**Kick-off: robot cell for immersion ultrasonic inspection**

Test houses and metal producers want to scan bars, blocks and clad parts under water without hand-held probes. We will build a six-axis arm beside a glazed water tank, carrying an ultrasonic probe on a slim lance. Plan for 300 cells a year, as a mid-priced industrial machine.

**Arm**
- Payload 6 kg, its centre up to 100 mm ahead of the tool face and 50 mm off axis. Reach 1,911 mm to the wrist centre.
- 156 deg/s at each of the three main joints; 335, 355 and 647 deg/s at the wrist joints, counted toward the tool.
- Repeats within 0.1 mm.
- Serves places all round its base, with no dead sector.
- If control fails at full speed, the main joints must still be stopped mechanically.
- At most 280 kg. The whole cell, dry, at most 1,250 kg.

**Tank and work**
- Inside at least 2.6 by 1.1 m, with 450 mm of water. Rim no higher than 900 mm, for loading.
- A support for work 1.5 m long, 400 mm wide and up to 100 kg. The upright probe must reach all of it, 200 mm under water, while the arm stays dry.
- The supply, at 1 bar, must never draw tank water back.
- Standing parts fit on 4.0 by 2.5 m of floor.

**Interfaces and surroundings**
- Our existing cabinet: 400 V three-phase, six servo drives, 24 V.
- Tool face to ISO 9409-1-40-4-M6. Probes with 5/8-24 thread, 50 ohm lead to a separate instrument.
- 5 to 55 °C, splashes, two shifts.
- A joint can be zeroed again on site without a special rig.

**Making it**
We are a robot builder with a machine shop. This volume does not pay for permanent metal moulds, and assembly is by hand with ordinary tools.

# The design

**What the stretched arm asks of each joint**

The worst static case is the arm held level. I allow 37 kg for the link arm, 46 kg for the forearm with its motors and 13 kg for the wrist. With the 6 kg payload, the shoulder (A2) carries 37 × 0.34 + 46 × 0.78 + 13 × 1.57 + 6 × 1.87 = 80 kg m, or about 790 N m. The elbow (A3) carries about 230 N m by the same sum. At A5 the payload, 215 mm out and 50 mm off axis, gives 59 N × 0.221 m = 13 N m, and the hand itself about 3 N m more.

**Reaching over a glass wall**

The arm could stand at a short end of the tank and see the work end-on. But with the links below and the arm reaching forward, an upright probe covers only from about 690 to 1,906 mm out, or 1.2 m of the 1.5 m. From behind the middle of the long side it reaches the whole support.

The links are 260 mm out to the shoulder, 680 mm and 970 mm, with a 35 mm offset at the elbow. The lance puts the probe's face 522 mm beyond the tool face. With the probe at the support's top, 470 mm above the floor, the wrist centre is at 1,107 mm.

Standing on the floor, the arm would have its shoulder at 675 mm, and the link arm would hit the 810 mm rim on its way to the far work. A 550 mm pedestal lifts the shoulder to 1,225 mm. The level link arm then clears the rim by about 300 mm.

The link arm stands on one side only. The forearm can then fold past it, which near work needs: A3 bends about 141 degrees there, of 154 available.

**Keeping the wrist motors behind the elbow**

Three wrist motors of 3.1 kg each could sit at the wrist. That moves 9.3 kg forward by 1.19 m and adds 109 N m at the shoulder: 900 N m against a rating of 950. It also puts connectors just above the water. So the motors stand behind the elbow, and three nested shafts of 25, 15 and 8 mm run through the forearm.

The price is length. An 8 mm shaft held only at the ends of the tube round it, 934 mm apart, whirls at about 1,100 rpm, and A6 needs 647 / 6 × 50 = 5,390 rpm. A steady therefore carries the outer tube, a sealed needle bearing inside that carries the middle one, and two bronze bushes carry the inner shaft at its thirds. I estimate first whirl at 7,700 rpm, still to be tested.

In the wrist, mitre gears turn two of the drives into one cheek of the fork. Belts there take them to the wrist axis.

**Motors, reducers and what they hold**

A1 and A2 each have the same size of motor and cycloidal reducer, 121:1. The motor's 9.5 N m gives 1,150 N m before losses; I rate the joint at 950. The brake holds 22 × 121 = 2,660 N m, so the shoulder needs no counterbalance spring. A3 has a smaller set, rated 500 N m.

A4, A5 and A6 use strain wave units of 80:1, 50:1 and 50:1, for low backlash in little room. Their ratings are 56, 25 and 16 N m.

Each main carrier is clamped by twelve M12 screws of class 12.9. By friction they hold 12 × 70 kN × 0.15 × 53 mm = 6,700 N m, against a 2,700 N m drive peak. Cast aluminium would yield under such heads, so hardened rings spread the load.

**More than one turn, and hard stops**

A fixed stop on A1 would leave a dead sector. Instead a dog under the column pushes a slider along a 40 mm rod until it meets a ring buffer. That gives ±185 degrees.

A2 and A3 carry steel blocks that strike polyurethane buffers. I estimate 600 J at A1 and 410 J at A2 from full speed. The A2 buffer, 40 mm across and 55 long, takes this in 62 % of its length.

**Castings for 300 a year**

The big links are sand cast in A356 and milled on their seats. Iron would break the mass limit: the base alone has about 40 kg of aluminium, and iron would add some 67 kg. Welded plate would not give hollow, tapering links without much labour. Casting asks for draft, room for cores, and risers or chills at the heavy bosses, since the thin walls cannot feed them.

Small brackets are milled from 6061, and pulleys are turned from 7075. Shafts are steel. The A6 drive shaft and A5 input shaft are hardened; the tubes, cross shafts and sleeve shaft must still be, where needles or seals run, which isn't in the model yet.

**Glass, water and the support**

The tank is a painted steel frame with 12 mm toughened glass. Water 506 mm deep presses 5 kPa at the bottom. Between its upper and lower bands, 545 mm apart, the pane sees 0.064 × 5 kPa × 0.545² = 95 N m per metre, or 4 MPa. A 6 mm floor lies on five tubes across three runners.

The work lies on two slotted 80 mm aluminium rails, on legs 1,160 mm apart. With 100 kg in the middle of one rail, it sags 0.3 mm. At an end of the 1.5 m, a 100 kg steel block 400 mm wide and 250 mm high has its centre 48 mm outside the feet. Under water it tips with 87 kg × 48 mm = 4 kg m. The trestle's 41 kg still weigh 15 kg there with air in the hollows, and hold with 15 kg × 638 mm = 9.6 kg m. Farther out the same block could tip it, so a groove across each rail marks both ends of the 1.5 m.

The fill pipe comes over the rim at a short end and stops in free air. Its mouth is 32 mm wide and looks down from 70 mm above the rim, so an overfull tank spills before water can reach it. Outlets near the floor would stir in fewer bubbles, but they need a vent: a 6 mm hole 65 mm above the water passes under 1 l/s of air, and an emptying main can draw more. So the bubbles must settle before a scan.

**Cables and the probe lead**

Each motor has one power and one resolver cable. All twelve roll round A1 as a loop inside the base drum; the eight for A3 to A6 then follow the link arm in conduit. A board behind the socket panel reads the six resolvers. The thin probe lead hangs slack past the wrist to a coupler on the forearm, so it can be renewed alone.

**Assembly and service**

The pedestal is anchored first; then come base, A1 reducer, column, link arm and forearm. The wrist is built on the bench, and its shafts slide through the forearm. The rear belts are tensioned on sliding motor plates before the A6 motor's carrier closes the middle.

A1 to A5 each have a gauge cartridge: a dial gauge set on it presses a pin, which finds a notch in the neighbouring link. A6 is set to a mark.

**Check against the memo**

- Payload: met at rest; A2 790 of 950 N m, A3 230 of 500, A4 about 16 of 56, A5 about 16 of 25, A6 2.9 of 16. Fast cycles are to be tested.
- Reach: met, 260 + 680 + 971 = 1,911 mm.
- Speed: met at the wrist joints, each moving alone, with motors at 4,470, 4,440 and 5,390 of 6,000 rpm. Missed at the main joints at the motors' rated 3,000 rpm, which gives 149 deg/s; 156 deg/s needs 3,146 rpm, which is to be tested.
- Repeatability: to be tested.
- All-round service: met, 370 degrees.
- Mechanical stops: fitted, energies to be tested. They leave out a motor that drives on: 2,700 N m adds about 670 J over the A2 buffer's 34 mm (see 3).
- Mass: met by estimate; arm 240 of 280 kg, cell 1,100 of 1,250 kg dry.
- Tank: met; 2.98 by 1.26 m inside (least 2.6 by 1.1), 506 mm of water (450), rim at 810 mm (most 900).
- Work support: met; 1,690 by 490 mm for 1,500 by 400. Its farthest corner is 1,798 mm from A1, and the upright probe reaches 1,906 mm there.
- Depth: met; 250 mm against 200, with the tool face 272 mm above water.
- No draw-back: met; the supply ends in free air, 70 mm above the rim, which is over twice its mouth's 32 mm.
- Floor: met, 3.45 by 2.09 m of 4.0 by 2.5.
- Cabinet: met for 400 V, six drives and 24 V. Whether it reads the resolver board's RS-485 line must be settled before release.
- Tool face, probe thread and 50 ohm lead: met; four M6 on a 40 mm circle, 5/8-24, 50 ohm coax.
- Temperature, splashes and two-shift life: to be tested.
- Zeroing on site: met, with a dial gauge on the cartridge; A6 is set by eye.
- Making: met without metal moulds; assembly also needs a bench press for the bearings, a mandrel for the bronze bushes and a notched wrench for the wrist belts.
- Price: not costed; parts and labour must be, before release.

These weak spots remain, and the second is an open hazard:
- The tank's far corners are out of reach; at the far wall the probe covers about 940 mm each side of the middle.
- The rails overhang the legs by 265 mm. Under water, 100 kg on a rail's very end, outside the 1.5 m, would tip the trestle. Only the grooves warn of it. The legs must move out by about 100 mm at each end.
- The buffers of A2, A3 and A5 must be renewed after a full-speed blow. After one at A5, its strain wave unit must also be inspected and the joint zeroed.
- Turning A4 also drives A5 and A6, and A5 drives A6. The controller has to cancel this.
- I estimate that the stretched arm tilts the shoulder by 0.6 mrad, about 1 mm at the wrist. That repeats, but it affects absolute position.

Next, none of it in the model that follows yet; all but 2 hold up its release:
1. Have the maker pass the A1 to A3 motors for 3,146 rpm, 5 % over their rated speed. Failing that, order their reducers at 115:1 (3,000 × 6 / 156), if that ratio is to be had; it leaves A2 about 900 N m against 790.
2. Ask the buyer whether press, mandrel and notched wrench pass as ordinary tools.
3. Work out the stops of A1 to A3 with their motors still driving, and enlarge the buffers to suit.
4. Move the trestle's legs out, harden the tubes and shafts named above, settle the RS-485 line and cost the cell.

design.py (build123d, millimetres) builds the pieces and their assembly, and ends with product, the parts list, where each made piece names the folder of its shop programs. Its other words: bodies: what moves as one, the first standing still; joins: how the copies of a body hold; joints: a tree, each at 0 in the pose drawn; holds_by: the pair that keeps a setting, or hand, or load; couples: gears, screws, belts and cables; followers: pushed along until they touch; order: each copy with the way it comes from, and how far; show: about six seconds of the product at work; stands: false if it is held, hung or bolted down; mounted: what a wall, door or bench holds; pushed: stays until it is moved on; yearly: how many are made in a year; spec: the ratings, loads, sizes and flows of such a product; drives: what moves each axis; tools: tool points with their payload; unit: two parts of one bought reducer or screw; harnesses: wires and cables with their ends, holds and runs, cut to length; tolerances: datums, sizes and fits that matter, by piece. Part 1 of 6:

FILE: design.py
"""Immersion ultrasonic inspection cell: a six-axis arm (6 kg, 1911 mm reach) with a probe lance, on a pedestal behind a glazed tank."""

import math
from bisect import bisect
from functools import cache
from itertools import accumulate
from typing import NamedTuple

from build123d import *


WAYS = {"+X": (1, 0, 0), "-X": (-1, 0, 0), "+Y": (0, 1, 0), "-Y": (0, -1, 0), "+Z": (0, 0, 1), "-Z": (0, 0, -1)}
PITCH = {3: 0.5, 4: 0.7, 5: 0.8, 6: 1, 8: 1.25, 10: 1.5, 12: 1.75, 20: 2.5}  # ISO 261
CLEARANCE = {3: 3.4, 4: 4.5, 5: 5.5, 6: 6.6, 8: 9, 10: 11, 12: 13.5, 20: 22}  # ISO 273
HEAD = {3: 5.5, 4: 7, 5: 8.5, 6: 10, 8: 13, 10: 16, 12: 18, 20: 30}  # ISO 4762
HEX_KEY = {3: 2.5, 4: 3, 5: 4, 6: 5, 8: 6, 10: 8, 12: 10, 20: 17}
LEAD_IN = 0.5
EDGE_BREAK, CAST_EDGE = 0.5, 3  # chamfer on cut edges that a hand meets, and radius on the base's cast ones
PLAY = 0.04  # comes off a spigot or shaft that slips into its bore
TIGHT, SNUG = 0.02, 0.008  # interference of a bearing's ring, over and under 30 across; the bearings are ordered with C3 play
CUT = Mode.SUBTRACT


def facing(way, x=0, y=0, z=0, across=None):
    """The plane through a point that looks along an axis."""
    return Plane((x, y, z), WAYS[across or ("+Z" if "X" in way else "+X")], WAYS[way])


def polar(radius, angle):
    return radius * math.cos(math.radians(angle)), radius * math.sin(math.radians(angle))


def circle_of(count, diameter, start=0):
    return [polar(diameter / 2, start + 360 * k / count) for k in range(count)]


def corners(width, height):
    return [(i * width / 2, j * height / 2) for i, j in ((1, 1), (-1, 1), (-1, -1), (1, -1))]


def pair(spacing):
    return [(-spacing / 2, 0), (spacing / 2, 0)]


class Bolts(NamedTuple):
    """A pattern of cap screws on a joint face, which looks toward their heads."""
    points: list
    m: int
    grip: float
    length: float
    plane: Plane = Plane.XY
    fine: float = 0

    def on(self, plane):
        return self._replace(plane=plane)

    @property
    def pitch(self):
        return self.fine or PITCH[self.m]

    @property
    def depth(self):
        return math.ceil(self.length - self.grip + 2 * self.pitch)


class Round(NamedTuple):
    """A turned shape: its steps outside and inside as (diameter, z at which the step ends), from z = start upward."""
    start: float
    outside: tuple
    inside: tuple = ()

    @property
    def end(self):
        return self.outside[-1][1]


class Key(NamedTuple):
    """A square parallel key to DIN 6885 A, and the depths of its seat and keyway."""
    width: float
    length: float
    in_shaft: float
    in_hub: float


class Reducer(NamedTuple):
    """z = 0 is the seat of the case's flange; the output looks up."""
    body: float
    below: float
    above: float
    flange: float
    flange_t: float
    output: float
    height: float
    bore: float
    case_bolts: Bolts
    output_bolts: Bolts

    @property
    def cycloidal(self):
        return self.flange > 150

    @property
    def recess(self):
        return self.below + (2 if self.cycloidal else 0.5)


class Motor(NamedTuple):
    """z = 0 is the flange's face; the shaft points up. Sockets stand on the +y side, at (x, z)."""
    side: float
    length: float
    spigot: float
    shaft: float
    shaft_length: float
    bolts: Bolts
    sockets: list
    socket_way: str
    plug: int


# ---------------------------------------------------------------- skeleton
# In each link's frame x points forward along the link, y to the arm's left and z up.
PEDESTAL_HEIGHT = 550
SHOULDER_OUT, SHOULDER_UP, LINK_LENGTH, ELBOW_OFFSET, FOREARM_LENGTH, HAND_LENGTH = 260, 675, 680, 35, 970, 115
POSE = {"A1": -9, "A2": -66, "A3": 106.7, "A4": 0, "A5": 49.3, "A6": 0}
RANGE = {"A1": (-185, 185), "A2": (-155, 35), "A3": (-130, 154), "A4": (-350, 350), "A5": (-130, 130), "A6": (-350, 350)}
AXES = list(POSE)
BASE = Pos(0, 0, PEDESTAL_HEIGHT) * Rot(0, 0, -90)
COLUMN = BASE * Rot(0, 0, POSE["A1"])
LINK = COLUMN * Pos(SHOULDER_OUT, 0, SHOULDER_UP) * Rot(0, POSE["A2"], 0)
ARM = LINK * Pos(LINK_LENGTH, 0, 0) * Rot(0, POSE["A3"], 0) * Pos(0, 0, -ELBOW_OFFSET)
WRIST = ARM * Pos(FOREARM_LENGTH, 0, 0)
HAND = WRIST * Rot(0, POSE["A5"], 0)

# ---------------------------------------------------------------- bought drives
MAIN_REDUCER = Reducer(186, 22, 44, 221, 22, 150, 58, 36, Bolts(circle_of(16, 204, 11.25), 8, 22, 35), Bolts(circle_of(12, 106, 15), 12, 24, 40))
ELBOW_REDUCER = Reducer(150, 20, 38, 183, 18, 120, 50, 36, Bolts(circle_of(16, 167, 11.25), 8, 18, 30), Bolts(circle_of(12, 84), 10, 22, 35))
A4_REDUCER = Reducer(90, 22, 22, 115, 8, 76, 26, 28, Bolts(circle_of(12, 102), 4, 8, 16), Bolts(circle_of(8, 62, 22.5), 5, 17, 25))
A5_REDUCER = Reducer(70, 4, 15, 92, 15, 58, 17, 22, Bolts(circle_of(8, 82, 22.5), 3, 11.5, 16), Bolts(circle_of(8, 44, 22.5), 4, 21, 25))
A6_REDUCER = Reducer(66, 22, 14, 84, 8, 52, 15, 30, Bolts(circle_of(12, 75, 15), 3, 4.5, 10), Bolts(circle_of(8, 40, 22.5), 3, 6, 10))
RATIO = {"A1": 121, "A2": 121, "A3": 121, "A4": 80, "A5": 50, "A6": 50}
MAIN_MOTOR = Motor(155, 203, 130, 24, 50, Bolts(circle_of(4, 165, 45), 10, 14, 30), [(20, -118), (20, -176)], "+X", 23)
ELBOW_MOTOR = Motor(126, 160, 110, 24, 50, Bolts(circle_of(4, 130, 45), 8, 12, 25), [(32, -82), (32, -136)], "-X", 23)
WRIST_MOTOR = Motor(72, 148, 60, 14, 30, Bolts(circle_of(4, 75, 45), 5, 8, 16), [(-14, -128), (14, -128)], "+Z", 17)
SPIGOT_HEIGHT, SPIGOT_RECESS, SOCKET_RISE, SOCKET_REACH = 3, 5, 20, 26
PLUG = {23: (28, 60), 17: (21, 48)}  # M23 and M17 round plugs: diameter, length
PLUG_THREAD = 8
COVER_SEAM, COVER_SCREW_HEAD, RESOLVER_LID = (22, 1.5, 1), (7, 3), (44, 4)  # on the motors. Seam: from the rear, width, depth
PINION_D, PINION_WAY, PINION_SEAL = 35, 42, (35, 52, 7)
PINION_BOLT, PINION_RING = Bolts([(0, 0)], 8, 20, 35, Plane.XY.offset(MAIN_MOTOR.shaft_length)), (8.2, 11.5, 1)  # draws the pinion onto the shaft's end (DIN 332 D), sealed by a DIN 7603 ring
# The carriers' screws are 12.9, at 70 kN (M12) and 48 kN (M10), on hard rings that spread this to 150 MPa on the castings.
# By friction (0.15) they hold 6700 N m on A1 and A2 and 3600 N m on A3, more than the reducers bear in an emergency stop.
PRESSURE_RING_T, PRESSURE_RING_WIDTH, PRESSURE_RING_ROOM = 4, {12: 22, 10: 19}, 1  # width: by the screws' size
COLUMN_BOLTS = MAIN_REDUCER.output_bolts._replace(grip=39, length=55)
MAIN_BEARING = (10, 14)  # section: radial, axial
REGISTER = 4  # depth of the recess that centres a cycloidal reducer's output
SET_SCREW = (4, 5)
FLAT = 0.5  # depth of the flats that drive the wave generators
KEY, MOTOR_KEY = Key(3, 10, 1.8, 1.4), Key(5, 12, 3, 2.3)
# Involute splines of JIS D 2001 form, centred on the major diameter and a light press on the flanks, which bear 6 MPa at the motors' peak
SPLINE_TEETH, SPLINE_MODULE, SPLINE_ANGLE, SPLINE_SHIFT = {15: 28, 17: 32, 25: 48}, 0.5, 20, 0.8
SPLINE_DEPTH, SPLINE_RELIEF = 1.25 * SPLINE_MODULE, (0.7, 6)  # relief: depth, width
BEARINGS = {"686": (6, 13, 5), "688": (8, 16, 5), "6802": (15, 24, 5), "6805": (25, 37, 7), "61810": (50, 65, 7)}
BEARING_SHOULDER = 3  # off the outer ring's diameter
SEATS = {name: outside - (TIGHT if outside > 30 else SNUG) for name, (_, outside, _) in BEARINGS.items()}
SMALL_NEEDLE, LARGE_NEEDLE, STEADY_NEEDLE = (8, 12, 8), (15, 21, 12), (25, 32, 20)  # HK0808, HK1512, HK2520
SPAN_NEEDLE, SPAN_BUSH = (*LARGE_NEEDLE[:2], 16), (8.03, 11, 12)  # HK1516-2RS; oil-filled sintered bronze, bore E7
SMALL_CUP_SEAT, LARGE_CUP_SEAT = SMALL_NEEDLE[1] - 0.015, LARGE_NEEDLE[1] - TIGHT  # N6
SMALL_SEAL, SHAFT_SEAL = (8, 12, 3), (15, 21, 3)
SNAP_RINGS = {8: (7.6, 1.3, 1), 15: (14.4, 1.75, 1.2), 40: (39, 2.3, 1.5)}  # by shaft: groove, radial width, thickness
BORE_RINGS = {"686": (13.4, 1.3, 1), "688": (16.6, 1.6, 1.2), "6802": (24.8, 1.75, 1.2)}  # the same, by the bearing that they hold in its seat
RING_PLAY = 0.1  # of a ring in the width of its groove


def key_for(diameter):
    """None on the splined sizes."""
    return {8: KEY, WRIST_MOTOR.shaft: MOTOR_KEY}.get(diameter)


def bore_groove(bearing, face, way=1):
    """For the snap ring on a bearing's face, which looks that way: diameter, from, to."""
    bottom, _, thickness = BORE_RINGS[bearing]
    return bottom, *sorted((face - way * RING_PLAY, face + way * thickness))


def pressure_ring_size(bolts):
    """Bore and outside."""
    circle = 2 * math.hypot(*bolts.points[0])
    return circle - PRESSURE_RING_WIDTH[bolts.m], circle + PRESSURE_RING_WIDTH[bolts.m]


# ---------------------------------------------------------------- cable fittings
BASE_CONDUIT, ARM_CONDUIT = 48, 38  # outside
CLAMP_HEIGHT, ARM_CLAMP_HEIGHT, STAND_HEIGHT, CLAMP_WIDTH = 34, 44, 72, 20
CLAMP_FOOT, CLAMP_BOLTS = 82, Bolts(pair(70), 6, 6, 16)
TAPPED_FOOT, MOVING_CLAMP_BOLTS, MOVING_CLAMP_SPOT = 12, CLAMP_BOLTS._replace(grip=13, length=25), 14  # the clamp under the disc is screwed from above
GLAND_BOLTS = Bolts(circle_of(4, 66, 45), 4, 4, 8)
GLAND_BORE, GLAND_HEIGHT = 44, 18
CLIP_BOLT = Bolts([(0, 0)], 6, 2, 10)
TRUNK, SHOULDER_BRANCH, WRIST_BRANCH = 29, 15, 12  # bundles of cables
CLIP_REACH = 20  # from the screw to the near side of the bundle
SMA_THREAD, COUPLER_ENDS, COUPLER_NUT, COUPLER_HOLE = (6.35, 0.706), (-8, 19), (8, 2), 6.6  # SMA bulkhead coupler, 1/4-36
PORT, PLUG_RING = Bolts([(0, 0)], 10, 0, 8, fine=1), (10.2, 13.5, 1.5)  # DIN 908 plugs on DIN 7603 rings
OIL_WAY, PORT_SPOT = 8, (16.5, 16)  # diameter of the passage behind a plug; diameter and depth of its spot face
BLANKING_BOLT = Bolts([(0, 0)], 6, 0, 10)  # closes a thread that is left for the user's fittings

# ---------------------------------------------------------------- zeroing
# A dial gauge set on the cartridge presses its pin on the next link, and the axis is jogged until the pin is deepest in the notch
ZERO = {"A1": 0, "A2": -76, "A3": -78, "A4": 0, "A5": 120, "A6": 0}  # A6 is set to its marks, which picks the turn of its resolver
GAUGE_SEAT = Bolts([(0, 0)], 8, 0, 8)
GAUGE = Round(-8, ((8, -2), (6, 0), (15, 5), (12, 9), (15, 18)), ((3, 2), (6, 18)))
GAUGE_BUSH, GAUGE_COLLAR = (3, 6, 4), (5.5, 2)
GAUGE_SPRING = (0.4, 5, 10, 14)  # wire, outside, fitted and free length
NOTCH, MARK, PIN_GAP, PIN_REACH = 1.5, 0.5, 1, {"Short": 13, "Long": 29}  # reach: from the gauge's seat to the notched face

# ---------------------------------------------------------------- pedestal
SOLE_SIDE, SOLE_T, TOP_SIDE, TOP_T = 620, 20, 510, 28  # the top is faced after welding
PEDESTAL_TUBE = (406.4, 8, PEDESTAL_HEIGHT - SOLE_T - TOP_T)
PEDESTAL_VENT, PLATE_CORNER = 200, 30
ANCHORS = Bolts(corners(540, 540), 20, SOLE_T, 100)

# ---------------------------------------------------------------- base
FOOT_SIDE, FOOT_T, FOOT_CORNER = 500, 26, 45
FOOT_EDGE = facing("+X", FOOT_SIDE / 2 - 4, 0, FOOT_T / 2, "+Y")  # milled square: the base stands on it while its box is faced
FOOT_BOLTS, FOOT_WASHER = Bolts(corners(410, 410), 20, FOOT_T, 50), (21, 37, 3)  # hard washers keep the heads from sinking into the casting
FOOT_PINS, FOOT_PIN = [(140, 215), (140, -215)], (12, 40)
FOOT_SLOT = (FOOT_PIN[0], FOOT_PIN[0] + 3, 5.5)  # the second pin only stops the foot turning
DRUM_TOP, DRUM_R, DRUM_WALL, DRAFT = 396, 211, 9, 1.2
PILLAR_R, PILLAR_WALL, PILLAR_HEAD_R = 108, 16, 114
A1_SEAT = facing("+Z", z=344)
BOX_WIDTH, BOX_HEIGHT, BOX_LIP, BOX_ROOM, BOX_DEPTH = 336, 240, 20, (302, 196, 14), 190  # connector box
PANEL = facing("-X", -320, 0, 124, across="+Y")
PANEL_SIZE, PANEL_T, BOX_OPENING = (332, 228), 10, (286, 182, 14)
GASKET_LINE, PANEL_GASKET, PANEL_GROOVE = (302, 198, 22), (4, 2), (6, 1.6)  # middle line; width and height of each: squeezed by a fifth, metal on milled metal
PANEL_BOLTS = Bolts([*corners(320, 150), *corners(150, 216)], 5, PANEL_T, 20, PANEL)
MOTOR_SOCKET_AT, MOTOR_SOCKET_CUTOUT, SOCKET_BACK = (40, 52), (82, 35), 13
MOTOR_SOCKET_BOLTS = Bolts(corners(103, 32), 4, 5, 10)  # heavy-duty housing, size 16B
DATA_SOCKET_AT, DATA_SOCKET_CUTOUT = (-70, 52), 20
COAX_SOCKET_AT = (-36, 52)
DATA_SOCKET_BOLTS = Bolts(corners(22.6, 22.6), 3, 3, 8)  # M23 square flange
BOARD_SIZE, BOARD_T, BOARD_AT, STANDOFF = (170, 84), 1.6, (0, -44), 8
BOARD_BOLTS = Bolts([*corners(160, 74), (0, 37), (0, -37)], 3, BOARD_T, 6)
STANDOFF_STUDS = BOARD_BOLTS._replace(grip=0)
BOARD_HOLE, RESOLVER_PLUGS_AT, DATA_PLUG_AT = 3.2, [(22 * k - 44, -26) for k in range(6)], (-66, -26)
NAME_PAD, NAME_PAD_WALL = facing("+X", 216, 0, 310), 14  # the cable loop is greased through the port in it
A1_GAUGE_R, A1_GAUGE_ANGLE = DRUM_R - DRUM_WALL / 2, 66
A1_NOTCH = Plane((*polar(A1_GAUGE_R, A1_GAUGE_ANGLE), DRUM_TOP), (*polar(1, A1_GAUGE_ANGLE), 0), WAYS["+Z"])
OIL_PIPE, OIL_PIPE_BEND, OIL_PIPE_HOLE, OIL_PIPE_GROOVE = (14, 2.5), 42, 14.1, (16, 15)  # drains A1 down the pillar and out under the foot
A1_SUMP, A1_DRAIN, PILLAR_CEILING = A1_SEAT.offset(-MAIN_REDUCER.recess), facing("+Y", 0, 265, 7.5), 12
LOOP_R, LOOP_START = 159, 222  # the harness rolls round A1 on this radius


def tangent_seat(z, way):
    return Plane((*polar(LOOP_R, LOOP_START), z), (*polar(1, LOOP_START), 0), WAYS[way])


FIXED_CLAMP, BASE_EARTHS = tangent_seat(FOOT_T, "+Z"), [facing("+Z", x, y, FOOT_T) for x, y in ((-150, 70), (-160, 40))]

# ---------------------------------------------------------------- rotating column
DISC_R, DISC_Z, DISC_T, DISC_CROWN = 256, 398, 11, 6
DISC_SPOT, DISC_SPOT_DEPTH = DISC_Z + DISC_T, 13  # level of the spot faces on the disc
A1_HUB = A1_SEAT.offset(MAIN_REDUCER.height)
A1_FLOOR, A1_MOTOR = A1_HUB.offset(COLUMN_BOLTS.grip - PRESSURE_RING_T), facing("-Z", z=458, across="-X")
A1_BOSS_R = 104
COLLAR_R, COLLAR_WALL, COLLAR_TOP, COLLAR_LEAN = 152, 13, 606, 10
WELL_TOP = COLLAR_TOP + 9
COLLAR_WINDOW = (50, 452, 512)  # y of its edge, sill, head
# A deep haunch and a hollow buttress in the motor's well carry the neck's moment into the boss: x, z
HAUNCH = [(-70, 410), (-25, 445), (160, 445), (160, 410)]
BUTTRESS, BUTTRESS_Y = [(89, 440), (89, 470), (140, 560), (140, 440)], (-70, -2)
BUTTRESS_ROOM, BUTTRESS_ROOM_Y = [(110, 428, 8), (190, 428), (190, 520), (143, 520, 8), (110, 464, 8)], (-46, -18)
SHOULDER_R, SHOULDER_LEFT = 122, 15
A2_SEAT = facing("-Y", SHOULDER_OUT, -62, SHOULDER_UP)
A2_MOTOR = facing("-Y", SHOULDER_OUT, 48, SHOULDER_UP, across="-X")
# z; x from, to; y from, to; fullness
NECK = [(404, 70, 252, -90, 76, 3.2), (425, 80, 250, -80, 64, 3.4), (455, 95, 260, -73, 50, 3.6), (500, 115, 288, -66, 31, 4), (560, 132, 336, -61, 17, 4.5), (620, 142, 368, -59, 12, 5), (675, 146, 376, -58, 11, 5)]
NECK_ROOM = [(428, 166, 234, -58, 40, 3), (460, 166, 246, -56, 32, 3), (500, 164, 271, -51, 16, 3), (545, 168, 300, -38, 6, 3.4), (580, 178, 313, -19, 3, 3.5), (640, 205, 315, -13, 3, 3.5)]
A2_WALL = (32, 46)  # from the reducer's seat: parts the oil from the motor and the neck
A2_SEAL = A2_SEAT.offset(-A2_WALL[0] - PINION_SEAL[2])
MOVING_CLAMP, MOVING_CLAMP_JOINT = tangent_seat(DISC_Z, "-Z"), tangent_seat(DISC_Z, "+Z")
COVER_T = 4
HATCH = facing("+Z", -160, 0, DISC_SPOT - 1)  # lets the harness through with its plugs, and a hand to the moving clamp
HATCH_OPENING, HATCH_COVER, HATCH_LAND, HATCH_LAND_DEPTH = (84, 130, 30), (104, 150, 12), (106, 152, 13), 22
HATCH_BOLTS, HATCH_GLAND_AT = Bolts(corners(86, 132), 5, COVER_T, 12), (-12, 0)
DISC_GLAND = facing("+Z", HATCH.origin.X + HATCH_GLAND_AT[0], 0, HATCH.origin.Z + COVER_T)
DISC_STAND = Plane((30, -212, DISC_SPOT), (*polar(1, 60), 0), WAYS["+Z"])
DISC_CLIP = facing("+Z", -60, 208, DISC_SPOT, across="-Y")
A1_GAUGE = facing("+Z", *polar(A1_GAUGE_R, A1_GAUGE_ANGLE), DISC_SPOT)
DISC_EARTHS, DISC_SPARES = ([facing("+Z", *polar(232, angle), DISC_SPOT) for angle in angles] for angles in ((128, 142), (-52, -66)))
# Folded to A2 -155 and A3 154, the arm is lifted on four M12 eyebolts (DIN 580, 340 kg each); set screws close their threads in service
LIFTING_AT, LIFTING_RIB, LIFTING_BOLT = (230, 304), (44, 24, 172), Bolts([(0, 0)], 12, 0, 12)  # rib: width, height, length
LIFTING_SEATS = [facing("+Z", x, y, DISC_Z + 21) for x, y in corners(*LIFTING_AT)]
PORT_TILT = 25  # of the two ports that are reached over the back of the collar
A1_PORT, A1_AIR_ROOM = facing("-X", -100, 0, 441, "+Y").rotated((0, PORT_TILT, 0)), (80, 22)  # the breather opens into a room over the oil: diameter, height
BREATHER = (14, 11)  # across flats, height
GAUGE_POST_SEAT = facing("+Z", SHOULDER_OUT, -51, SHOULDER_UP + SHOULDER_R - 4)
GAUGE_POST, GAUGE_POST_LAND = (40, 16, 44), (80, 24)
GAUGE_POST_BOLTS = Bolts(pair(26), 5, 37, 45)
GAUGE_POST_EYE = facing("+Y", 0, GAUGE_POST[1] / 2, 33)
A2_PORT, A2_DRAIN = facing("+Z", SHOULDER_OUT - 32, -35, SHOULDER_UP + 111), facing("+X", 344, -35, SHOULDER_UP - 84)
A2_LEVEL = facing("-X", SHOULDER_OUT - 113, -35, SHOULDER_UP + 24, "+Y").rotated((0, PORT_TILT, 0))
COLUMN_PORTS = [(A1_PORT, 70), (A2_PORT, 36), (A2_DRAIN, 70), (A2_LEVEL, 36)]  # with the depth of the passage
DISC_SEATS = [(DISC_STAND, CLAMP_BOLTS, CLAMP_FOOT + 4), (DISC_CLIP, CLIP_BOLT, 76), (A1_GAUGE, GAUGE_SEAT, 24), *((seat, CLIP_BOLT, 44) for seat in DISC_EARTHS),
              *((seat, BLANKING_BOLT, 24) for seat in DISC_SPARES), *((seat, LIFTING_BOLT, 32) for seat in LIFTING_SEATS)]  # with the spot face's diameter

# ---------------------------------------------------------------- stops
# A1 turns more than once round: a dog under the disc trails a slider along a rod behind the drum, up to a buffer
STOP_DOG, STOP_DOG_SEAT, STOP_DOG_BOLTS = (32, 56, 18), facing("-Z", 232, 0, DISC_Z), Bolts([(0, -18), (0, 18)], 8, 9.5, 25)
# Stretched out at full speed the arm and its motor bring 600 J; the ring takes 790 J in half its length, and the rod bears 330 MPa at 50 kN
STOP_ROD_AT, STOP_ROD, STOP_ROD_RINGS = (-258, 0, 338), (40, 342), 331  # the last: between its snap rings
SLIDER, SLIDER_BELOW, SLIDER_NOSE, SLIDER_BORE, SLIDER_TRAVEL = (82, 40, 88), 32, (20, 18), STOP_ROD[0] + 0.2, 65
RING_BUFFER = (STOP_ROD[0] - 1, 75, 50)
STOP_RIB, STOP_RIB_AT, STOP_RIB_TOP, SLIDER_PAD, SLIDER_PAD_X = (176, 33), (-211, 150), 376, (90, 290), -172
# On A2 and A3 a dowelled block on the link arm presses a buffer squarely on a cast lug. Stretched out at full speed arm and motor bring 410 J
# about A2 and 110 J about A3; the buffers take that in 62 % and 41 % of their length, and are renewed after such a blow
STOP_BLOCK, BLOCK_CORNER, STOP_DOWEL = (52, 44, 52), 4, (16, 32)
STOP_BOLTS = Bolts(corners(34, 26), 8, 41, 55)
BUFFERS, BUFFER_PLATE, BUFFER_STUD, BUFFER_SPOT = {"A2": (40, 55), "A3": (35, 30)}, 2, Bolts([(0, 0)], 10, 0, 14), 44
STOP_R, OVERRUN, BUFFER_Y, LUG_TOP, LUG_DRAFT = {"A2": 138, "A3": 135}, 1.5, -101, -121, 1.5
A2_BLOCK_TURN = 90 + ZERO["A2"]  # the block trails the link arm's middle line, which makes room for the front buffer close under the shoulder
LUG_FACE = {axis: STOP_BLOCK[1] / 2 + length for axis, (_, length) in BUFFERS.items()}
A2_LUG = [(84, LUG_FACE["A2"] - 5), (163, LUG_FACE["A2"] - 5), (150, 104), (70, 128), (58, 100)]  # at the parting: out along the block, and away from it
A3_LUG = [(86, LUG_FACE["A3"] - 5), (159, LUG_FACE["A3"] - 5), (153, 78)]
STOP_ENDS = {"A2": [(A2_BLOCK_TURN - limit + side * OVERRUN, side) for limit, side in zip(RANGE["A2"], (1, -1))],  # where the block stands, and on which side the lug
             "A3": [(180 + limit + side * OVERRUN, side) for limit, side in zip(RANGE["A3"], (-1, 1))]}


def beside(end, out, away):
    angle, side = end
    return tuple(Vector(polar(out, angle)) + Vector(polar(away, angle + 90 * side)))[:2]


def buffer_seats(axis, seat):
    level = seat.offset(seat.origin.Y - BUFFER_Y)
    way = lambda end, out, away: level.from_local_coords(beside(end, out, away)) - level.origin
    return [Plane(level.origin + way(end, STOP_R[axis], LUG_FACE[axis]), way(end, 1, 0), way(end, 0, -1)) for end in STOP_ENDS[axis]]


A2_BUFFERS = buffer_seats("A2", A2_SEAT)

# ---------------------------------------------------------------- link arm
A2_HUB = facing("-Y", 0, A2_SEAT.origin.Y - MAIN_REDUCER.height)
A3_SEAT = facing("-Y", 0, -82, ELBOW_OFFSET)
A3_HUB = facing("-Y", LINK_LENGTH, A3_SEAT.origin.Y - ELBOW_REDUCER.height)
LINK_ENDS, LINK_BACK = (110, 86), facing("-Y", 300, -273)
# x; y from, to; z from, to; fullness
LINK_ROWS = [(-110, -274, -124, -110, 110, 3.6), (50, -274, -125, -108, 108, 3.6), (150, -276, -128, -100, 100, 3.5), (260, -279, -131, -92, 92, 3.4), (370, -278, -132, -87, 87, 3.4),
             (480, -271, -131, -85, 85, 3.4), (570, -260, -130, -85, 85, 3.5), (640, -256, -131, -86, 86, 3.6), (766, -256, -132, -86, 86, 3.6)]
LINK_ROOM = [(30, -220, -152, -50, 50, 2.6), (90, -244, -148, -80, 80, 3), (150, -260, -146, -85, 85, 3.2), (260, -264, -146, -77, 77, 3.2), (370, -263, -147, -72, 72, 3.2),
             (480, -256, -147, -70, 70, 3.2), (560, -245, -148, -68, 68, 3), (610, -226, -154, -56, 56, 2.8), (655, -203, -160, -36, 36, 2.6)]


class Hub(NamedTuple):
    """One end of the link arm: the reducer's face, the well that the screws lie in, and the slanted cover over it."""
    plane: Plane
    reducer: Reducer
    diameter: float
    well: float
    slope: Plane
    cover: float
    cover_bolts: Bolts

    @property
    def ring_seat(self):
        return self.plane.offset(self.reducer.output_bolts.grip - PRESSURE_RING_T)

    @property
    def ring_room(self):
        return pressure_ring_size(self.reducer.output_bolts)[1] + PRESSURE_RING_ROOM


COVER_SLOPES, WELL_LENGTH, RING_SEAT_DEPTH = (-24, 28), 170, 2
A2_SLOPE = facing("-Y", 0, -222).rotated((0, 0, COVER_SLOPES[0]))
A3_SLOPE = facing("-Y", LINK_LENGTH, -203).rotated((0, 0, COVER_SLOPES[1]))
LOWER_HUB = Hub(A2_HUB, MAIN_REDUCER, 200, 132, A2_SLOPE, 172, Bolts(circle_of(6, 160, 30), 4, COVER_T, 10))
UPPER_HUB = Hub(A3_HUB, ELBOW_REDUCER, 160, 106, A3_SLOPE, 144, Bolts(circle_of(6, 132, 30), 4, COVER_T, 10))
LINK_GLAND_AT, WEAR_RING_BORE, WEAR_RING_EDGE = (12, 0), UPPER_HUB.well - 6, 1.5
LINK_EARTHS = CLIP_BOLT._replace(points=[(97, -20), (97, 20)], plane=A2_SLOPE)
STOP_SEAT_Y = -124
STOP_SEATS = [Plane(Rot(0, -A2_BLOCK_TURN, 0) * facing("+Y", STOP_R["A2"], STOP_SEAT_Y).location), facing("+Y", LINK_LENGTH - STOP_R["A3"], STOP_SEAT_Y)]
STOP_PADS = [(facing("+Y", STOP_R["A2"] - 3, STOP_SEAT_Y, 30), 64, 68), (STOP_SEATS[1], STOP_BLOCK[0] + 4, STOP_BLOCK[1] + 4)]  # each reaches the parting
A3_POST_SEAT = facing("+Z", LINK_LENGTH, LUG_TOP - PIN_REACH["Long"] + GAUGE_POST[1] / 2, STOP_R["A3"] - GAUGE_POST_EYE.origin.Z, "-X")
A3_POST_PAD, LINK_NUB = (54, 27), facing("+X", LINK_LENGTH + LINK_ENDS[1], -142)

# ---------------------------------------------------------------- arm housing and extension
ARM_REAR, ARM_FRONT, EXTENSION_LENGTH = -110, 405, 300
# x; z from, to; y from, to; fullness
ARM_ROWS = [(ARM_REAR, -156, 156, -44, 44, 6), (-70, -152, 154, -44, 44, 5.5), (-10, -122, 136, -46, 46, 4), (70, -84, 104, -50, 50, 3), (160, -63, 70, -55, 55, 2.3), (260, -57, 58, -56, 56, 2), (390, -56, 56, -56, 56, 2)]
ARM_ROOM = [(-78, -138, 140, -31, 31, 4.5), (-10, -107, 122, -33, 33, 3.6), (70, -70, 90, -37, 37, 2.8), (160, -51, 57, -43, 43, 2.2), (260, -46, 47, -45, 45, 2), (380, -45, 45, -45, 45, 2)]
ELBOW_R, ELBOW_RIGHT, ELBOW_LEFT = 95, A3_SEAT.origin.Y, 40
A3_MOTOR = facing("-Y", 0, 55, ELBOW_OFFSET, across="+Z")
A3_SEAL = A3_SEAT.offset(-ELBOW_REDUCER.recess - PINION_SEAL[2])
A3_BUFFERS = buffer_seats("A3", A3_SEAT)
A3_NOTCH = Plane(facing("-Y", 0, LUG_TOP, ELBOW_OFFSET).location * Rot(0, 0, 90 + ZERO["A3"]) * Pos(STOP_R["A3"], 0, 0))
REAR_FACE = facing("-X", ARM_REAR)
BELT_CASE = (290, 62, 20)
REAR_BEARING, REAR_WALL, PINION_WALL = -90, 15, 25
RING_D, RING_T, RING_PILOT, TUBE_D, FLARE_D = 162, 12, 100, 128, 164
RING_BOLTS = Bolts(circle_of(20, 150, 9), 5, RING_T, 20)
WRIST_BOLTS = RING_BOLTS._replace(grip=20, length=30)
WRIST_PILOT, PILOT_DEPTH = 124, 6
# The steady carries the outer wrist shaft at mid-length
STEADY = Round(0, ((RING_PILOT - PLAY, 8), (46, 23)), ((28, 3), (STEADY_NEEDLE[1] - 2 * TIGHT, 23)))
STEADY_DEPTH = PILOT_DEPTH + STEADY.outside[0][1]
ARM_CLAMP = facing("+Z", 215, 5, 68)
ARM_CLIP, EARTH_AT = facing("+Z", 78, 22, 118, across="+Y"), -30
ARM_GUIDE_SEAT = facing("+Z", 16, -8, 147, across="+Y")
ARM_PADS = [(ARM_CLAMP, CLAMP_FOOT + 8, 7, 17), (ARM_CLIP, 24, 18, 32), (ARM_GUIDE_SEAT, 30, 30, 16)]  # length, reach to the right and left
ARM_LANDS = [(facing("+Z", seat.origin.X, (left - right) / 2, seat.origin.Z), length + 4, left + right + 4, 6) for seat, length, right, left in ARM_PADS]
ARM_SIDE_CLIP = facing("+Y", -78, 42, -45, across="-X")
SIDE_CLIP_LAND = (64, 18, 6)
A3_PORT, A3_DRAIN = (facing(way, 0, -59, ELBOW_OFFSET).offset(ELBOW_R - 3) for way in ("+Z", "-Z"))
A3_LEVEL, PORT_DEPTH = facing("-X", 3 - ELBOW_R, -59, ELBOW_OFFSET), 30  # read with the forearm 15 degrees down
GUIDE_T, GUIDE_WIDTH = 3, 20
GUIDE_BOLTS = Bolts(pair(18), 5, GUIDE_T, 10)
ARM_PAD_BOLTS = [CLAMP_BOLTS.on(ARM_CLAMP), CLIP_BOLT._replace(points=[(0, 0), (EARTH_AT, 0)], plane=ARM_CLIP), GUIDE_BOLTS.on(ARM_GUIDE_SEAT)]
ARM_GUIDE = [(-19, 0), (24, 0), (24, 185), (56, 185), (56, 205)]  # along the strip's underside
WRIST_GUIDE = [(-19, 0), (26, 0), (26, 88), (48, 88)]
GUIDE_COUPLER = facing("-X", ARM_GUIDE[1][0], 0, 60)
TIE_AT, TIE_HOLE, TIE_PITCH = 39, 4, 9  # on the head of a guide
TIE_HOLES = [(TIE_AT + x, y) for x, y in pair(TIE_PITCH)]

# ---------------------------------------------------------------- wrist drive behind the elbow
BELT_PITCH, BELT_WIDTH, PULLEY_WIDTH, PULLEY_FLANGE = 5, 9, 12, 1  # HTD 5M
PITCH_LINE, BELT_BACK, TOOTH_HEIGHT, GROOVE_WIDTH, GROOVE_DEPTH = 0.57, 1.1, 1.9, 3.3, 2.2


def pitch_radius(teeth):
    return teeth * BELT_PITCH / (2 * math.pi)


def belt_centres(first, second, teeth):
    straight = (teeth - (first + second) / 2) * BELT_PITCH
    return (straight + math.sqrt(straight ** 2 - 8 * (pitch_radius(second) - pitch_radius(first)) ** 2)) / 4


REAR_BELT, A5_BELT, A6_BELT = (30, 30, 75), (24, 36, 90), (30, 30, 65)  # teeth of both pulleys, and of a belt with two straight runs
MOTOR_SPACING = belt_centres(*REAR_BELT)
A4_MOTOR = facing("+X", -122, 0, MOTOR_SPACING, across="-Z")
A5_MOTOR = facing("+X", -137, 0, -MOTOR_SPACING, across="-Z")
A6_MOTOR = facing("+X", -184, across="-Z")
# The A6 motor stands on a dowelled carrier. The other two slide on plates, and their belts are hooked on and tensioned in the open before the carrier goes on.
CARRIER_SIDE, CARRIER_HEIGHT, BELT_CHANNEL = 88, ARM_REAR - A6_MOTOR.origin.X, (56, 15)
CARRIER_BOLTS = Bolts(corners(68, 75), 5, 45, 55)
CARRIER_PINS, CARRIER_PIN = [(0, -37.5), (0, 37.5)], (5, 16)
CARRIER_PIN_HOLE = (CARRIER_PIN[0] + 0.02, CARRIER_PIN[1])  # the pins stay in the housing, and the carrier slips over them
PLATE_GAP, PLATE_END, PLATE_END_CORNER, PLATE_TRAVEL = 2, 152, 20, (4, 2)  # travel: inward to hook the belt on, outward to tension it
PLATE_START, PLATE_SCREWS_AT, PLATE_WASHER, FOAM_TAPE = CARRIER_SIDE / 2 + PLATE_GAP, (53, 67), (5.3, 10, 1), (12, 3)
PLATE_T = {"A4": ARM_REAR - A4_MOTOR.origin.X, "A5": ARM_REAR - A5_MOTOR.origin.X}
PLATE_BOLTS = {axis: Bolts([(x, y) for x in PLATE_SCREWS_AT for _, y in CARRIER_PINS], 5, PLATE_T[axis] + PLATE_WASHER[2], length) for axis, length in (("A4", 25), ("A5", 40))}
PLATE_SEATS = {"A4": REAR_FACE, "A5": facing("-X", ARM_REAR, across="-Z")}
A4_PLANE, A5_PLANE = -106, -121  # rear faces of the pulleys
COUPLING_X, COUPLING, COUPLING_HUB, SPIDER, JAW_ANGLE = -165, (30, 35), 11, (8, 12, 10), 50  # spider: bore, core, width
PULLEYS = {"motor": (30, 14), "outer tube": (30, 25), "middle tube": (30, 15), "wrist": (30, 17), "small": (24, 17), "large": (36, 8)}  # teeth, bore
PULLEY_SCREW_Z, KIDNEY = PULLEY_WIDTH / 2, (17, 8, 70)  # slots in the large pulley: radius, width, angle
# A nose on the outer tube's pulley keeps the rear bearing in its seat, with room for the arm to grow when warm: diameter, length, chamfer
PULLEY_NOSE = (28, 3, 0.2)

# ---------------------------------------------------------------- wrist
WRIST_SEAT = facing("+X", ARM_FRONT + EXTENSION_LENGTH - FOREARM_LENGTH)
A4_SEAT = WRIST_SEAT.offset(15)
A4_HUB = A4_SEAT.offset(A4_REDUCER.height)
HUB_SEAL, SEAL_TRACK = (100, 120, 12), (90, 100, 26)
WRIST_HOUSING = Round(-5, ((WRIST_PILOT - 2 * PLAY, 0), (FLARE_D, WRIST_BOLTS.grip), (140, 65)), ((A4_REDUCER.body, 15), (117, 52), (HUB_SEAL[1], 65)))
A4_GAUGE_ANGLE = -54
A4_BRACKET_SEAT, A4_NOTCH = (Plane((*polar(r, A4_GAUGE_ANGLE), z), WAYS["+Z"], (*polar(1, A4_GAUGE_ANGLE), 0)) for r, z in ((69.5, 54), (69, 31)))  # on the housing, on the hub
A4_BRACKET, A4_BRACKET_RELIEF, A4_BRACKET_LAND = (48, 16, 12.5), (15, 2), (60, 20, 9.9)
A4_BRACKET_BOLTS, A4_GAUGE = Bolts([(-17, 0), (0, 0)], 4, 7, 12), facing("+Z", 17, 0, A4_BRACKET[2])
A4_PORT = facing("+X", 69, 0, 39)
MODULE, MITRE_TEETH, MITRE_FACE, MITRE_BACK, MITRE_TOE, MITRE_HUB, MITRE_SCREW_Z = 1.5, 20, 6, 26, 12, 24, 20.5
A5_CROSS, A6_CROSS = -belt_centres(*A5_BELT), -belt_centres(*A6_BELT)
FORK_SEAT, FORK_FLANGE, FORK_PILOT = facing("+X", -188), 138, 46
HUB_NOSE = A5_CROSS - MITRE_BACK - A4_HUB.origin.X
TUBE_SPACER = (18, 1.4, 3)
HUB_BEARING_END = HUB_NOSE - TUBE_SPACER[2]
HUB_FACE = FORK_SEAT.origin.X - A4_HUB.origin.X
WRIST_HUB = Round(-3, ((SEAL_TRACK[0] + 2 * TIGHT, SEAL_TRACK[2]), (FORK_FLANGE, HUB_FACE), (FORK_PILOT - PLAY, HUB_FACE + 5), (34, HUB_NOSE)), ((A4_REDUCER.output, 0), (21, HUB_BEARING_END - BEARINGS["6802"][2]), (SEATS["6802"], HUB_NOSE)))
HUB_GROOVE = bore_groove("6802", HUB_BEARING_END)
FORK_BOLTS = Bolts([polar(62, a + b) for a in (0, 180) for b in (-30, -15, 0, 15, 30)], 5, 8, 16, FORK_SEAT)
FORK_LAND, FORK_LAND_WIDTH = 48.5, 12  # the flange's screw seats are milled down to this height
FORK_ROWS = [(-184, -58, 60, -47, 47, 2.6), (-160, -58, 68, -47, 47, 3.2), (-120, -57, 71, -46, 46, 3.8), (-80, -56, 72, -44, 44, 4), (-46, -55, 72, -41, 41, 4)]
CHEEK_R, CHEEK_TAIL_R, CHEEK_RIM = 46, 36, 9
BELT_FACE, BELT_FLOOR, CHEEK_RELIEF, CHEEK_BOSS = facing("-Y", y=-63), -49, -44, -33
FAR_CHEEK, FORK_NOSE = (49, 74), -54
A5_SEAT = facing("+Y", y=31)
A5_HUB = A5_SEAT.offset(A5_REDUCER.height)
CHEEK_BEARING = facing("-Y", y=-37)
NOSE_BEARING, NOSE_DEPTH, NOSE_WALL, CHAMBER_WALL = facing("+X", -66), 15, 7, 11
NOSE_GROOVE = bore_groove("688", BEARINGS["688"][2])  # its ring keeps the A6 shaft from sliding forward into the mesh
GASKET_T, GASKET_GAP, BELT_COVER_HEIGHT, BELT_COVER_WALL, BELT_COVER_SEATS = 0.5, 0.4, 17, 4, 8
BELT_COVER_BOLTS = Bolts([(x + polar(r - 4.5, s * a)[0], polar(r - 4.5, s * a)[1]) for s in (1, -1) for x, r, a in ((0, CHEEK_R, 60), (A5_CROSS / 2, (CHEEK_R + CHEEK_TAIL_R) / 2, 94), (A5_CROSS, CHEEK_TAIL_R, 120))], 4, 9.5, 16, BELT_FACE)
SCOOP = [(0, 0), (33, 0), (33, 49), (50, 71), (50, 150), (0, 150)]  # room for the hand at both ends of A5, and for the buffers' stroke
A5_BUFFER, A5_BUFFER_AT, A5_BUFFER_GAP, SEALING_CAP = (22, 12), 80, 0.5, (16, 4)
A5_BUFFER_HOLE, A5_BUFFER_WALL = A5_BUFFER[0] - 0.5, 4  # the plug is pressed into a boss that stands into the gear chamber
A5_BUFFER_SEATS = [Plane(Rot(0, limit, 0) * facing(way, A5_BUFFER_AT).offset(-A6_REDUCER.flange / 2 - A5_BUFFER_GAP - A5_BUFFER[1]).location)
                   for limit, way in zip(RANGE["A5"], ("-Z", "+Z"))]  # the hand's nose meets them a third of a degree past the range
FORK_PORT, FORK_SPARES = facing("+Z", -112, 40, 41), [facing("+Z", 0, 60, CHEEK_R - 2), facing("+Z", -111, -38, 39), facing("+Z", -160, -37, 40)]
FORK_PORT_ROOM, FORK_PORT_WALL = 16, 11  # a cored bay under the grease plug, into which its hole opens squarely
FORK_PAD, FORK_PAD_SIZE = facing("+Z", -125, -5, 40), (16, 50, 8)  # for the rating plate
WRIST_GUIDE_SEAT, WRIST_GUIDE_LAND = facing("+Y", -122, 70, across="-X"), (64, GUIDE_WIDTH + 4, 6)
A5_POST_DROP, A5_POST_LAND = 39, (56, 22, 6)  # under the far cheek
A5_POST_SEAT = facing("-Z", (A5_POST_DROP + GAUGE_POST_EYE.origin.Z) / math.tan(math.radians(ZERO["A5"])), A6_REDUCER.flange / 2 + PIN_REACH["Long"] - GAUGE_POST[1] / 2, -A5_POST_DROP, "-X")
A5_NOTCH, A6_MARK = facing("+Y", 78, A6_REDUCER.flange / 2), facing("-Y", 0, -33, 2.5, "+Z")  # on the hand, on the tool flange
CARTRIDGE_BORE, CARTRIDGE_ROOM = 34, 50.5
CARTRIDGE_SEAT = 30  # from the apex of its mitre gear
CARTRIDGE = Round(MITRE_BACK - CARTRIDGE_SEAT, ((CARTRIDGE_BORE - PLAY, 0), (BEARINGS["61810"][0] + TIGHT, 18)), ((SEATS["6802"], 1), (21, 13), (SEATS["6802"], 18)))
CARTRIDGE_BOLTS = Bolts(circle_of(4, 41, 45), 4, 14, 20)
NOSE_SEAT, NOSE_BORE_END = 59, 5
NOSE_CARTRIDGE = Round(MITRE_BACK - NOSE_SEAT, ((CARTRIDGE_BORE - PLAY, 0), (50, 8)), ((SEATS["6802"], MITRE_BACK + 5 - NOSE_SEAT), (21, -2), (SEATS["6802"], 8)))
NOSE_CARTRIDGE_BOLTS = CARTRIDGE_BOLTS._replace(grip=4, length=10)
INNER_BELT, OUTER_BELT = 50, 63  # near faces of the pulleys, from the wrist's middle
CAP_BEARING = -19
A5_CAP = Round(-22, ((A5_REDUCER.bore - PLAY, 0), (60, 10)), ((SEATS["686"], CAP_BEARING + BEARINGS["686"][2]), (9, -12)))
CAP_GROOVE = bore_groove("686", CAP_BEARING, -1)  # shoulder and snap ring take the wave generator's thrust, one each way
A5_CAP_SEAT, A5_CAP_ROOM = A5_HUB.offset(16), 61
A6_SEAT = facing("+X", 90)
A6_HUB = A6_SEAT.offset(A6_REDUCER.height)
HAND_BALL = [(0, -CARTRIDGE_SEAT), (37, -CARTRIDGE_SEAT), (46, -10, 40), (46, A5_SEAT.origin.Y), (0, A5_SEAT.origin.Y)]
HAND_NOSE = [(0, 10), (29.5, 10), (29.5, 53, 6), (42, 69, 12), (42, A6_SEAT.origin.X), (0, A6_SEAT.origin.X)]
HAND_PORT = facing("+Z", 0, 2, 42)
ROLLER, ROLLER_THROW, ROLLER_SEAT, ROLLER_SPOT_FACE, WRENCH_NOTCH = (12, 28, 12), 1.2, BELT_FLOOR + 2, 19, 3


class Roller(NamedTuple):
    """Runs on a wrist belt's back. A notched wrench turns its post about an off-centre screw, which then clamps it; drawn at mid-travel."""
    centre: tuple
    teeth: int  # of the belt, with its way round the roller
    post: Round
    hole: Bolts

    @property
    def bolt(self):
        return self.hole.on(facing("-Y", self.centre[0], ROLLER_SEAT, self.centre[1]))

def belt_roller(centre, teeth, near_face, screw_length):
    shoulder = near_face + ROLLER_SEAT
    return Roller(centre, teeth, Round(0, ((15, shoulder), (ROLLER[0] + SNUG, shoulder + ROLLER[2]))), Bolts([(-ROLLER_THROW, 0)], 4, screw_length - 9, screw_length))


ROLLERS = {"A5": belt_roller((-53, -9.5), 93, OUTER_BELT, 30), "A6": belt_roller((-39, 15), 68, INNER_BELT, 20)}

# Shafts, with the set screws of their hubs and the spans of their splines and driving flats
JOURNAL, HUB_SEAT = BEARINGS["6802"][0] + SNUG, BEARINGS["6802"][0] - PLAY / 2  # k5 under the bearings, f7 under gears and pulleys
PULLEY_SEAT = PULLEYS["wrist"][1] - PLAY / 2
A4_TUBE, A5_TUBE, OVERHANG = (25, 2.5), (15, 1.9), SMALL_NEEDLE[2]  # the A5 tube runs on past both hubs to hold its needle cups
A4_TUBE_BORE, A5_TUBE_BORE = (diameter - 2 * wall for diameter, wall in (A4_TUBE, A5_TUBE))
A4_TUBE_LENGTH = FOREARM_LENGTH + A4_SEAT.origin.X - A4_REDUCER.below - 2 - A4_PLANE
A5_TUBE_REAR, A5_TUBE_LENGTH = A5_PLANE - OVERHANG, FOREARM_LENGTH + A5_CROSS - MITRE_TOE - A5_PLANE + 2 * OVERHANG
SEALED_CUP = SMALL_NEEDLE[2] + SMALL_SEAL[2]
# The inner shafts run at up to 5400 rpm and first whirl at 7700: a sealed needle cup deep in the A4 tube carries the A5 tube,
# and two bushes, bonded into that on a mandrel which holds them in line, carry the A6 shaft at its thirds
A4_SPAN_SEAT, CUP_LEAD = A4_TUBE_LENGTH - 250, LARGE_NEEDLE[1] + 0.1
OUTER_TUBE = Round(0, ((A4_TUBE[0], A4_TUBE_LENGTH),), ((CUP_LEAD, 14), (LARGE_CUP_SEAT, 14 + LARGE_NEEDLE[2]), (A4_TUBE_BORE, A4_SPAN_SEAT),
                                                      (LARGE_CUP_SEAT, A4_SPAN_SEAT + SPAN_NEEDLE[2] + 2), (CUP_LEAD, A4_TUBE_LENGTH)))
MIDDLE_TUBE = Round(0, ((A5_TUBE[0], A5_TUBE_LENGTH),), ((SMALL_CUP_SEAT, SMALL_NEEDLE[2]), (A5_TUBE_BORE, A5_TUBE_LENGTH - SEALED_CUP), (SMALL_CUP_SEAT, A5_TUBE_LENGTH)))
A4_SPAN_CUP, A5_SPAN_BUSHES = A4_SPAN_SEAT + 1, [k * A5_TUBE_LENGTH / 3 - SPAN_BUSH[2] / 2 for k in (1, 2)]
# Two snap rings hold bearing, ground spacer and gear together on the A5 tube, and a third holds the bearing in the hub
A5_GEAR_TOE = A5_TUBE_LENGTH - OVERHANG
A5_GEAR_BACK = A5_GEAR_TOE + MITRE_TOE - MITRE_BACK
A5_TUBE_RINGS = [(A5_GEAR_BACK - TUBE_SPACER[2] - BEARINGS["6802"][2], -1), (A5_GEAR_TOE, 1)]
A6_SHAFT_D, A6_SHAFT_REAR = 8, COUPLING_X + COUPLING[1] - COUPLING_HUB
A6_BEARING_AT, A6_APEX = (FOREARM_LENGTH + x - A6_SHAFT_REAR for x in (NOSE_BEARING.origin.X, A6_CROSS))
A6_SHAFT_LENGTH = A6_BEARING_AT + BEARINGS["688"][2] + 2.5
INNER_SHAFT = Round(0, ((A6_SHAFT_D, A6_SHAFT_LENGTH),))
# Two snap rings hold gear, ground spacer and nose bearing together: that sets the mounting distance, and the shaft floats in its coupling
GEAR_SPACER = (10, 0.8, A6_BEARING_AT - A6_APEX + MITRE_TOE)
A6_SHAFT_RINGS = [(A6_APEX - MITRE_BACK, -1), (A6_BEARING_AT + BEARINGS["688"][2], 1)]  # the flank next to the held part, and the way to the other
A4_TUBE_HUBS = [(A4_TUBE[0], PULLEY_SCREW_Z), (A4_TUBE[0], A4_TUBE_LENGTH - 8)]
A5_TUBE_HUBS = [(A5_TUBE[0], OVERHANG + PULLEY_SCREW_Z), (A5_TUBE[0], A5_TUBE_LENGTH - OVERHANG + MITRE_TOE - MITRE_SCREW_Z)]
A6_SHAFT_KEYS = [(A6_SHAFT_D, COUPLING_HUB / 2 + 0.5), (A6_SHAFT_D, A6_APEX - MITRE_SCREW_Z)]
GEAR_HUB, CARTRIDGE_JOURNAL = (A5_TUBE[0], MITRE_SCREW_Z), ((HUB_SEAT, MITRE_BACK), (JOURNAL, CARTRIDGE_SEAT + CARTRIDGE.end))
CROSS_SHAFT, SHORT_SHAFT = (Round(MITRE_TOE, (*CARTRIDGE_JOURNAL, (PULLEY_SEAT, near + PULLEY_WIDTH))) for near in (OUTER_BELT, INNER_BELT))
CROSS_SHAFT_HUBS, SHORT_SHAFT_HUBS = ([GEAR_HUB, (PULLEYS["wrist"][1], near + PULLEY_SCREW_Z)] for near in (OUTER_BELT, INNER_BELT))
SHORT_SLEEVE = SHORT_SHAFT._replace(inside=((10, SHORT_SHAFT.end - SEALED_CUP), (SMALL_CUP_SEAT, SHORT_SHAFT.end)))
A5_SHAFT = Round(-50, ((6 + SNUG, -45), (8, OUTER_BELT + PULLEY_WIDTH)))
A5_SHAFT_KEYS = [(A6_SHAFT_D, OUTER_BELT + PULLEY_SCREW_Z), (A6_SHAFT_D, -A5_SEAT.origin.Y - 2)]  # for the pulley, for the wave generator
A6_STUB = Round(MITRE_TOE, ((HUB_SEAT, MITRE_BACK), (JOURNAL, 62), (8, 86)))
A6_STUB_HUBS, A6_STUB_DRIVE = [GEAR_HUB], (66, 87)
GEAR_SPLINE, GENERATOR_HUB = (A5_TUBE[0], MITRE_TOE, MITRE_BACK + BEARINGS["6802"][2]), 16  # the bearing behind a gear sits on the ground crests
A4_TUBE_SPLINES = [(A4_TUBE[0], 0, REAR_BEARING - A4_PLANE - SPLINE_RELIEF[1]), (A4_TUBE[0], A4_TUBE_LENGTH - GENERATOR_HUB, A4_TUBE_LENGTH)]
A5_TUBE_SPLINES = [(A5_TUBE[0], 0, OVERHANG + PULLEY_WIDTH), (A5_TUBE[0], A5_TUBE_RINGS[0][0] - 4, A5_TUBE_LENGTH)]
CROSS_SHAFT_SPLINES, SHORT_SHAFT_SPLINES = ([GEAR_SPLINE, (PULLEYS["wrist"][1], shaft.outside[1][1], shaft.end)] for shaft in (CROSS_SHAFT, SHORT_SHAFT))

# ---------------------------------------------------------------- tool
TOOL_FACE = facing("+X", HAND_LENGTH)
TOOL_FLANGE = Round(-2, ((A6_REDUCER.bore - PLAY, 0), (66, 5), (50, 10)), ((0, 4), (25, 10)))  # ISO 9409-1-40-4-M6; closes the hand's gear case
TOOL_BOLTS, TOOL_DOWEL_AT, TOOL_DOWEL = Bolts(circle_of(4, 40, 45), 6, 8, 16), (20, 0), (6, 12)
LANCE, LANCE_BORE = (12, 2, 184), 12.1  # drawn tube runs up to 0.08 over size
ADAPTER = Round(-4, ((76, 8), (26, 40)), ((50 + PLAY, 0), (9, 16), (LANCE_BORE, 40)))
LANCE_START, ADAPTER_SCREWS = 16, [23, 33]
HOLDER = Round(0, ((21, 26),), ((LANCE_BORE, 12), (9, 14), (LANCE_BORE, 26)))
HOLDER_START, HOLDER_SCREWS = LANCE_START + LANCE[2] - 12, [6, 20]
SEARCH_TUBE_START, SEARCH_TUBE, PROBE_LENGTH = HOLDER_START + HOLDER.end, (14, 240), 68
LEAD_SOCKET = 8
UHF_THREAD = (15.9, 1.06)  # 5/8-24

# ---------------------------------------------------------------- tank
TANK = Pos(0, -1030, 0)
SKID_LENGTH, SKID_WIDTH, SKID_TUBE, CAP_T = 3100, 1400, (100, 100, 4, 8), 4
BEARER_PITCH, MAT_T, FLOOR_T, FLOOR_CORNER = 750, 8, 6, 5
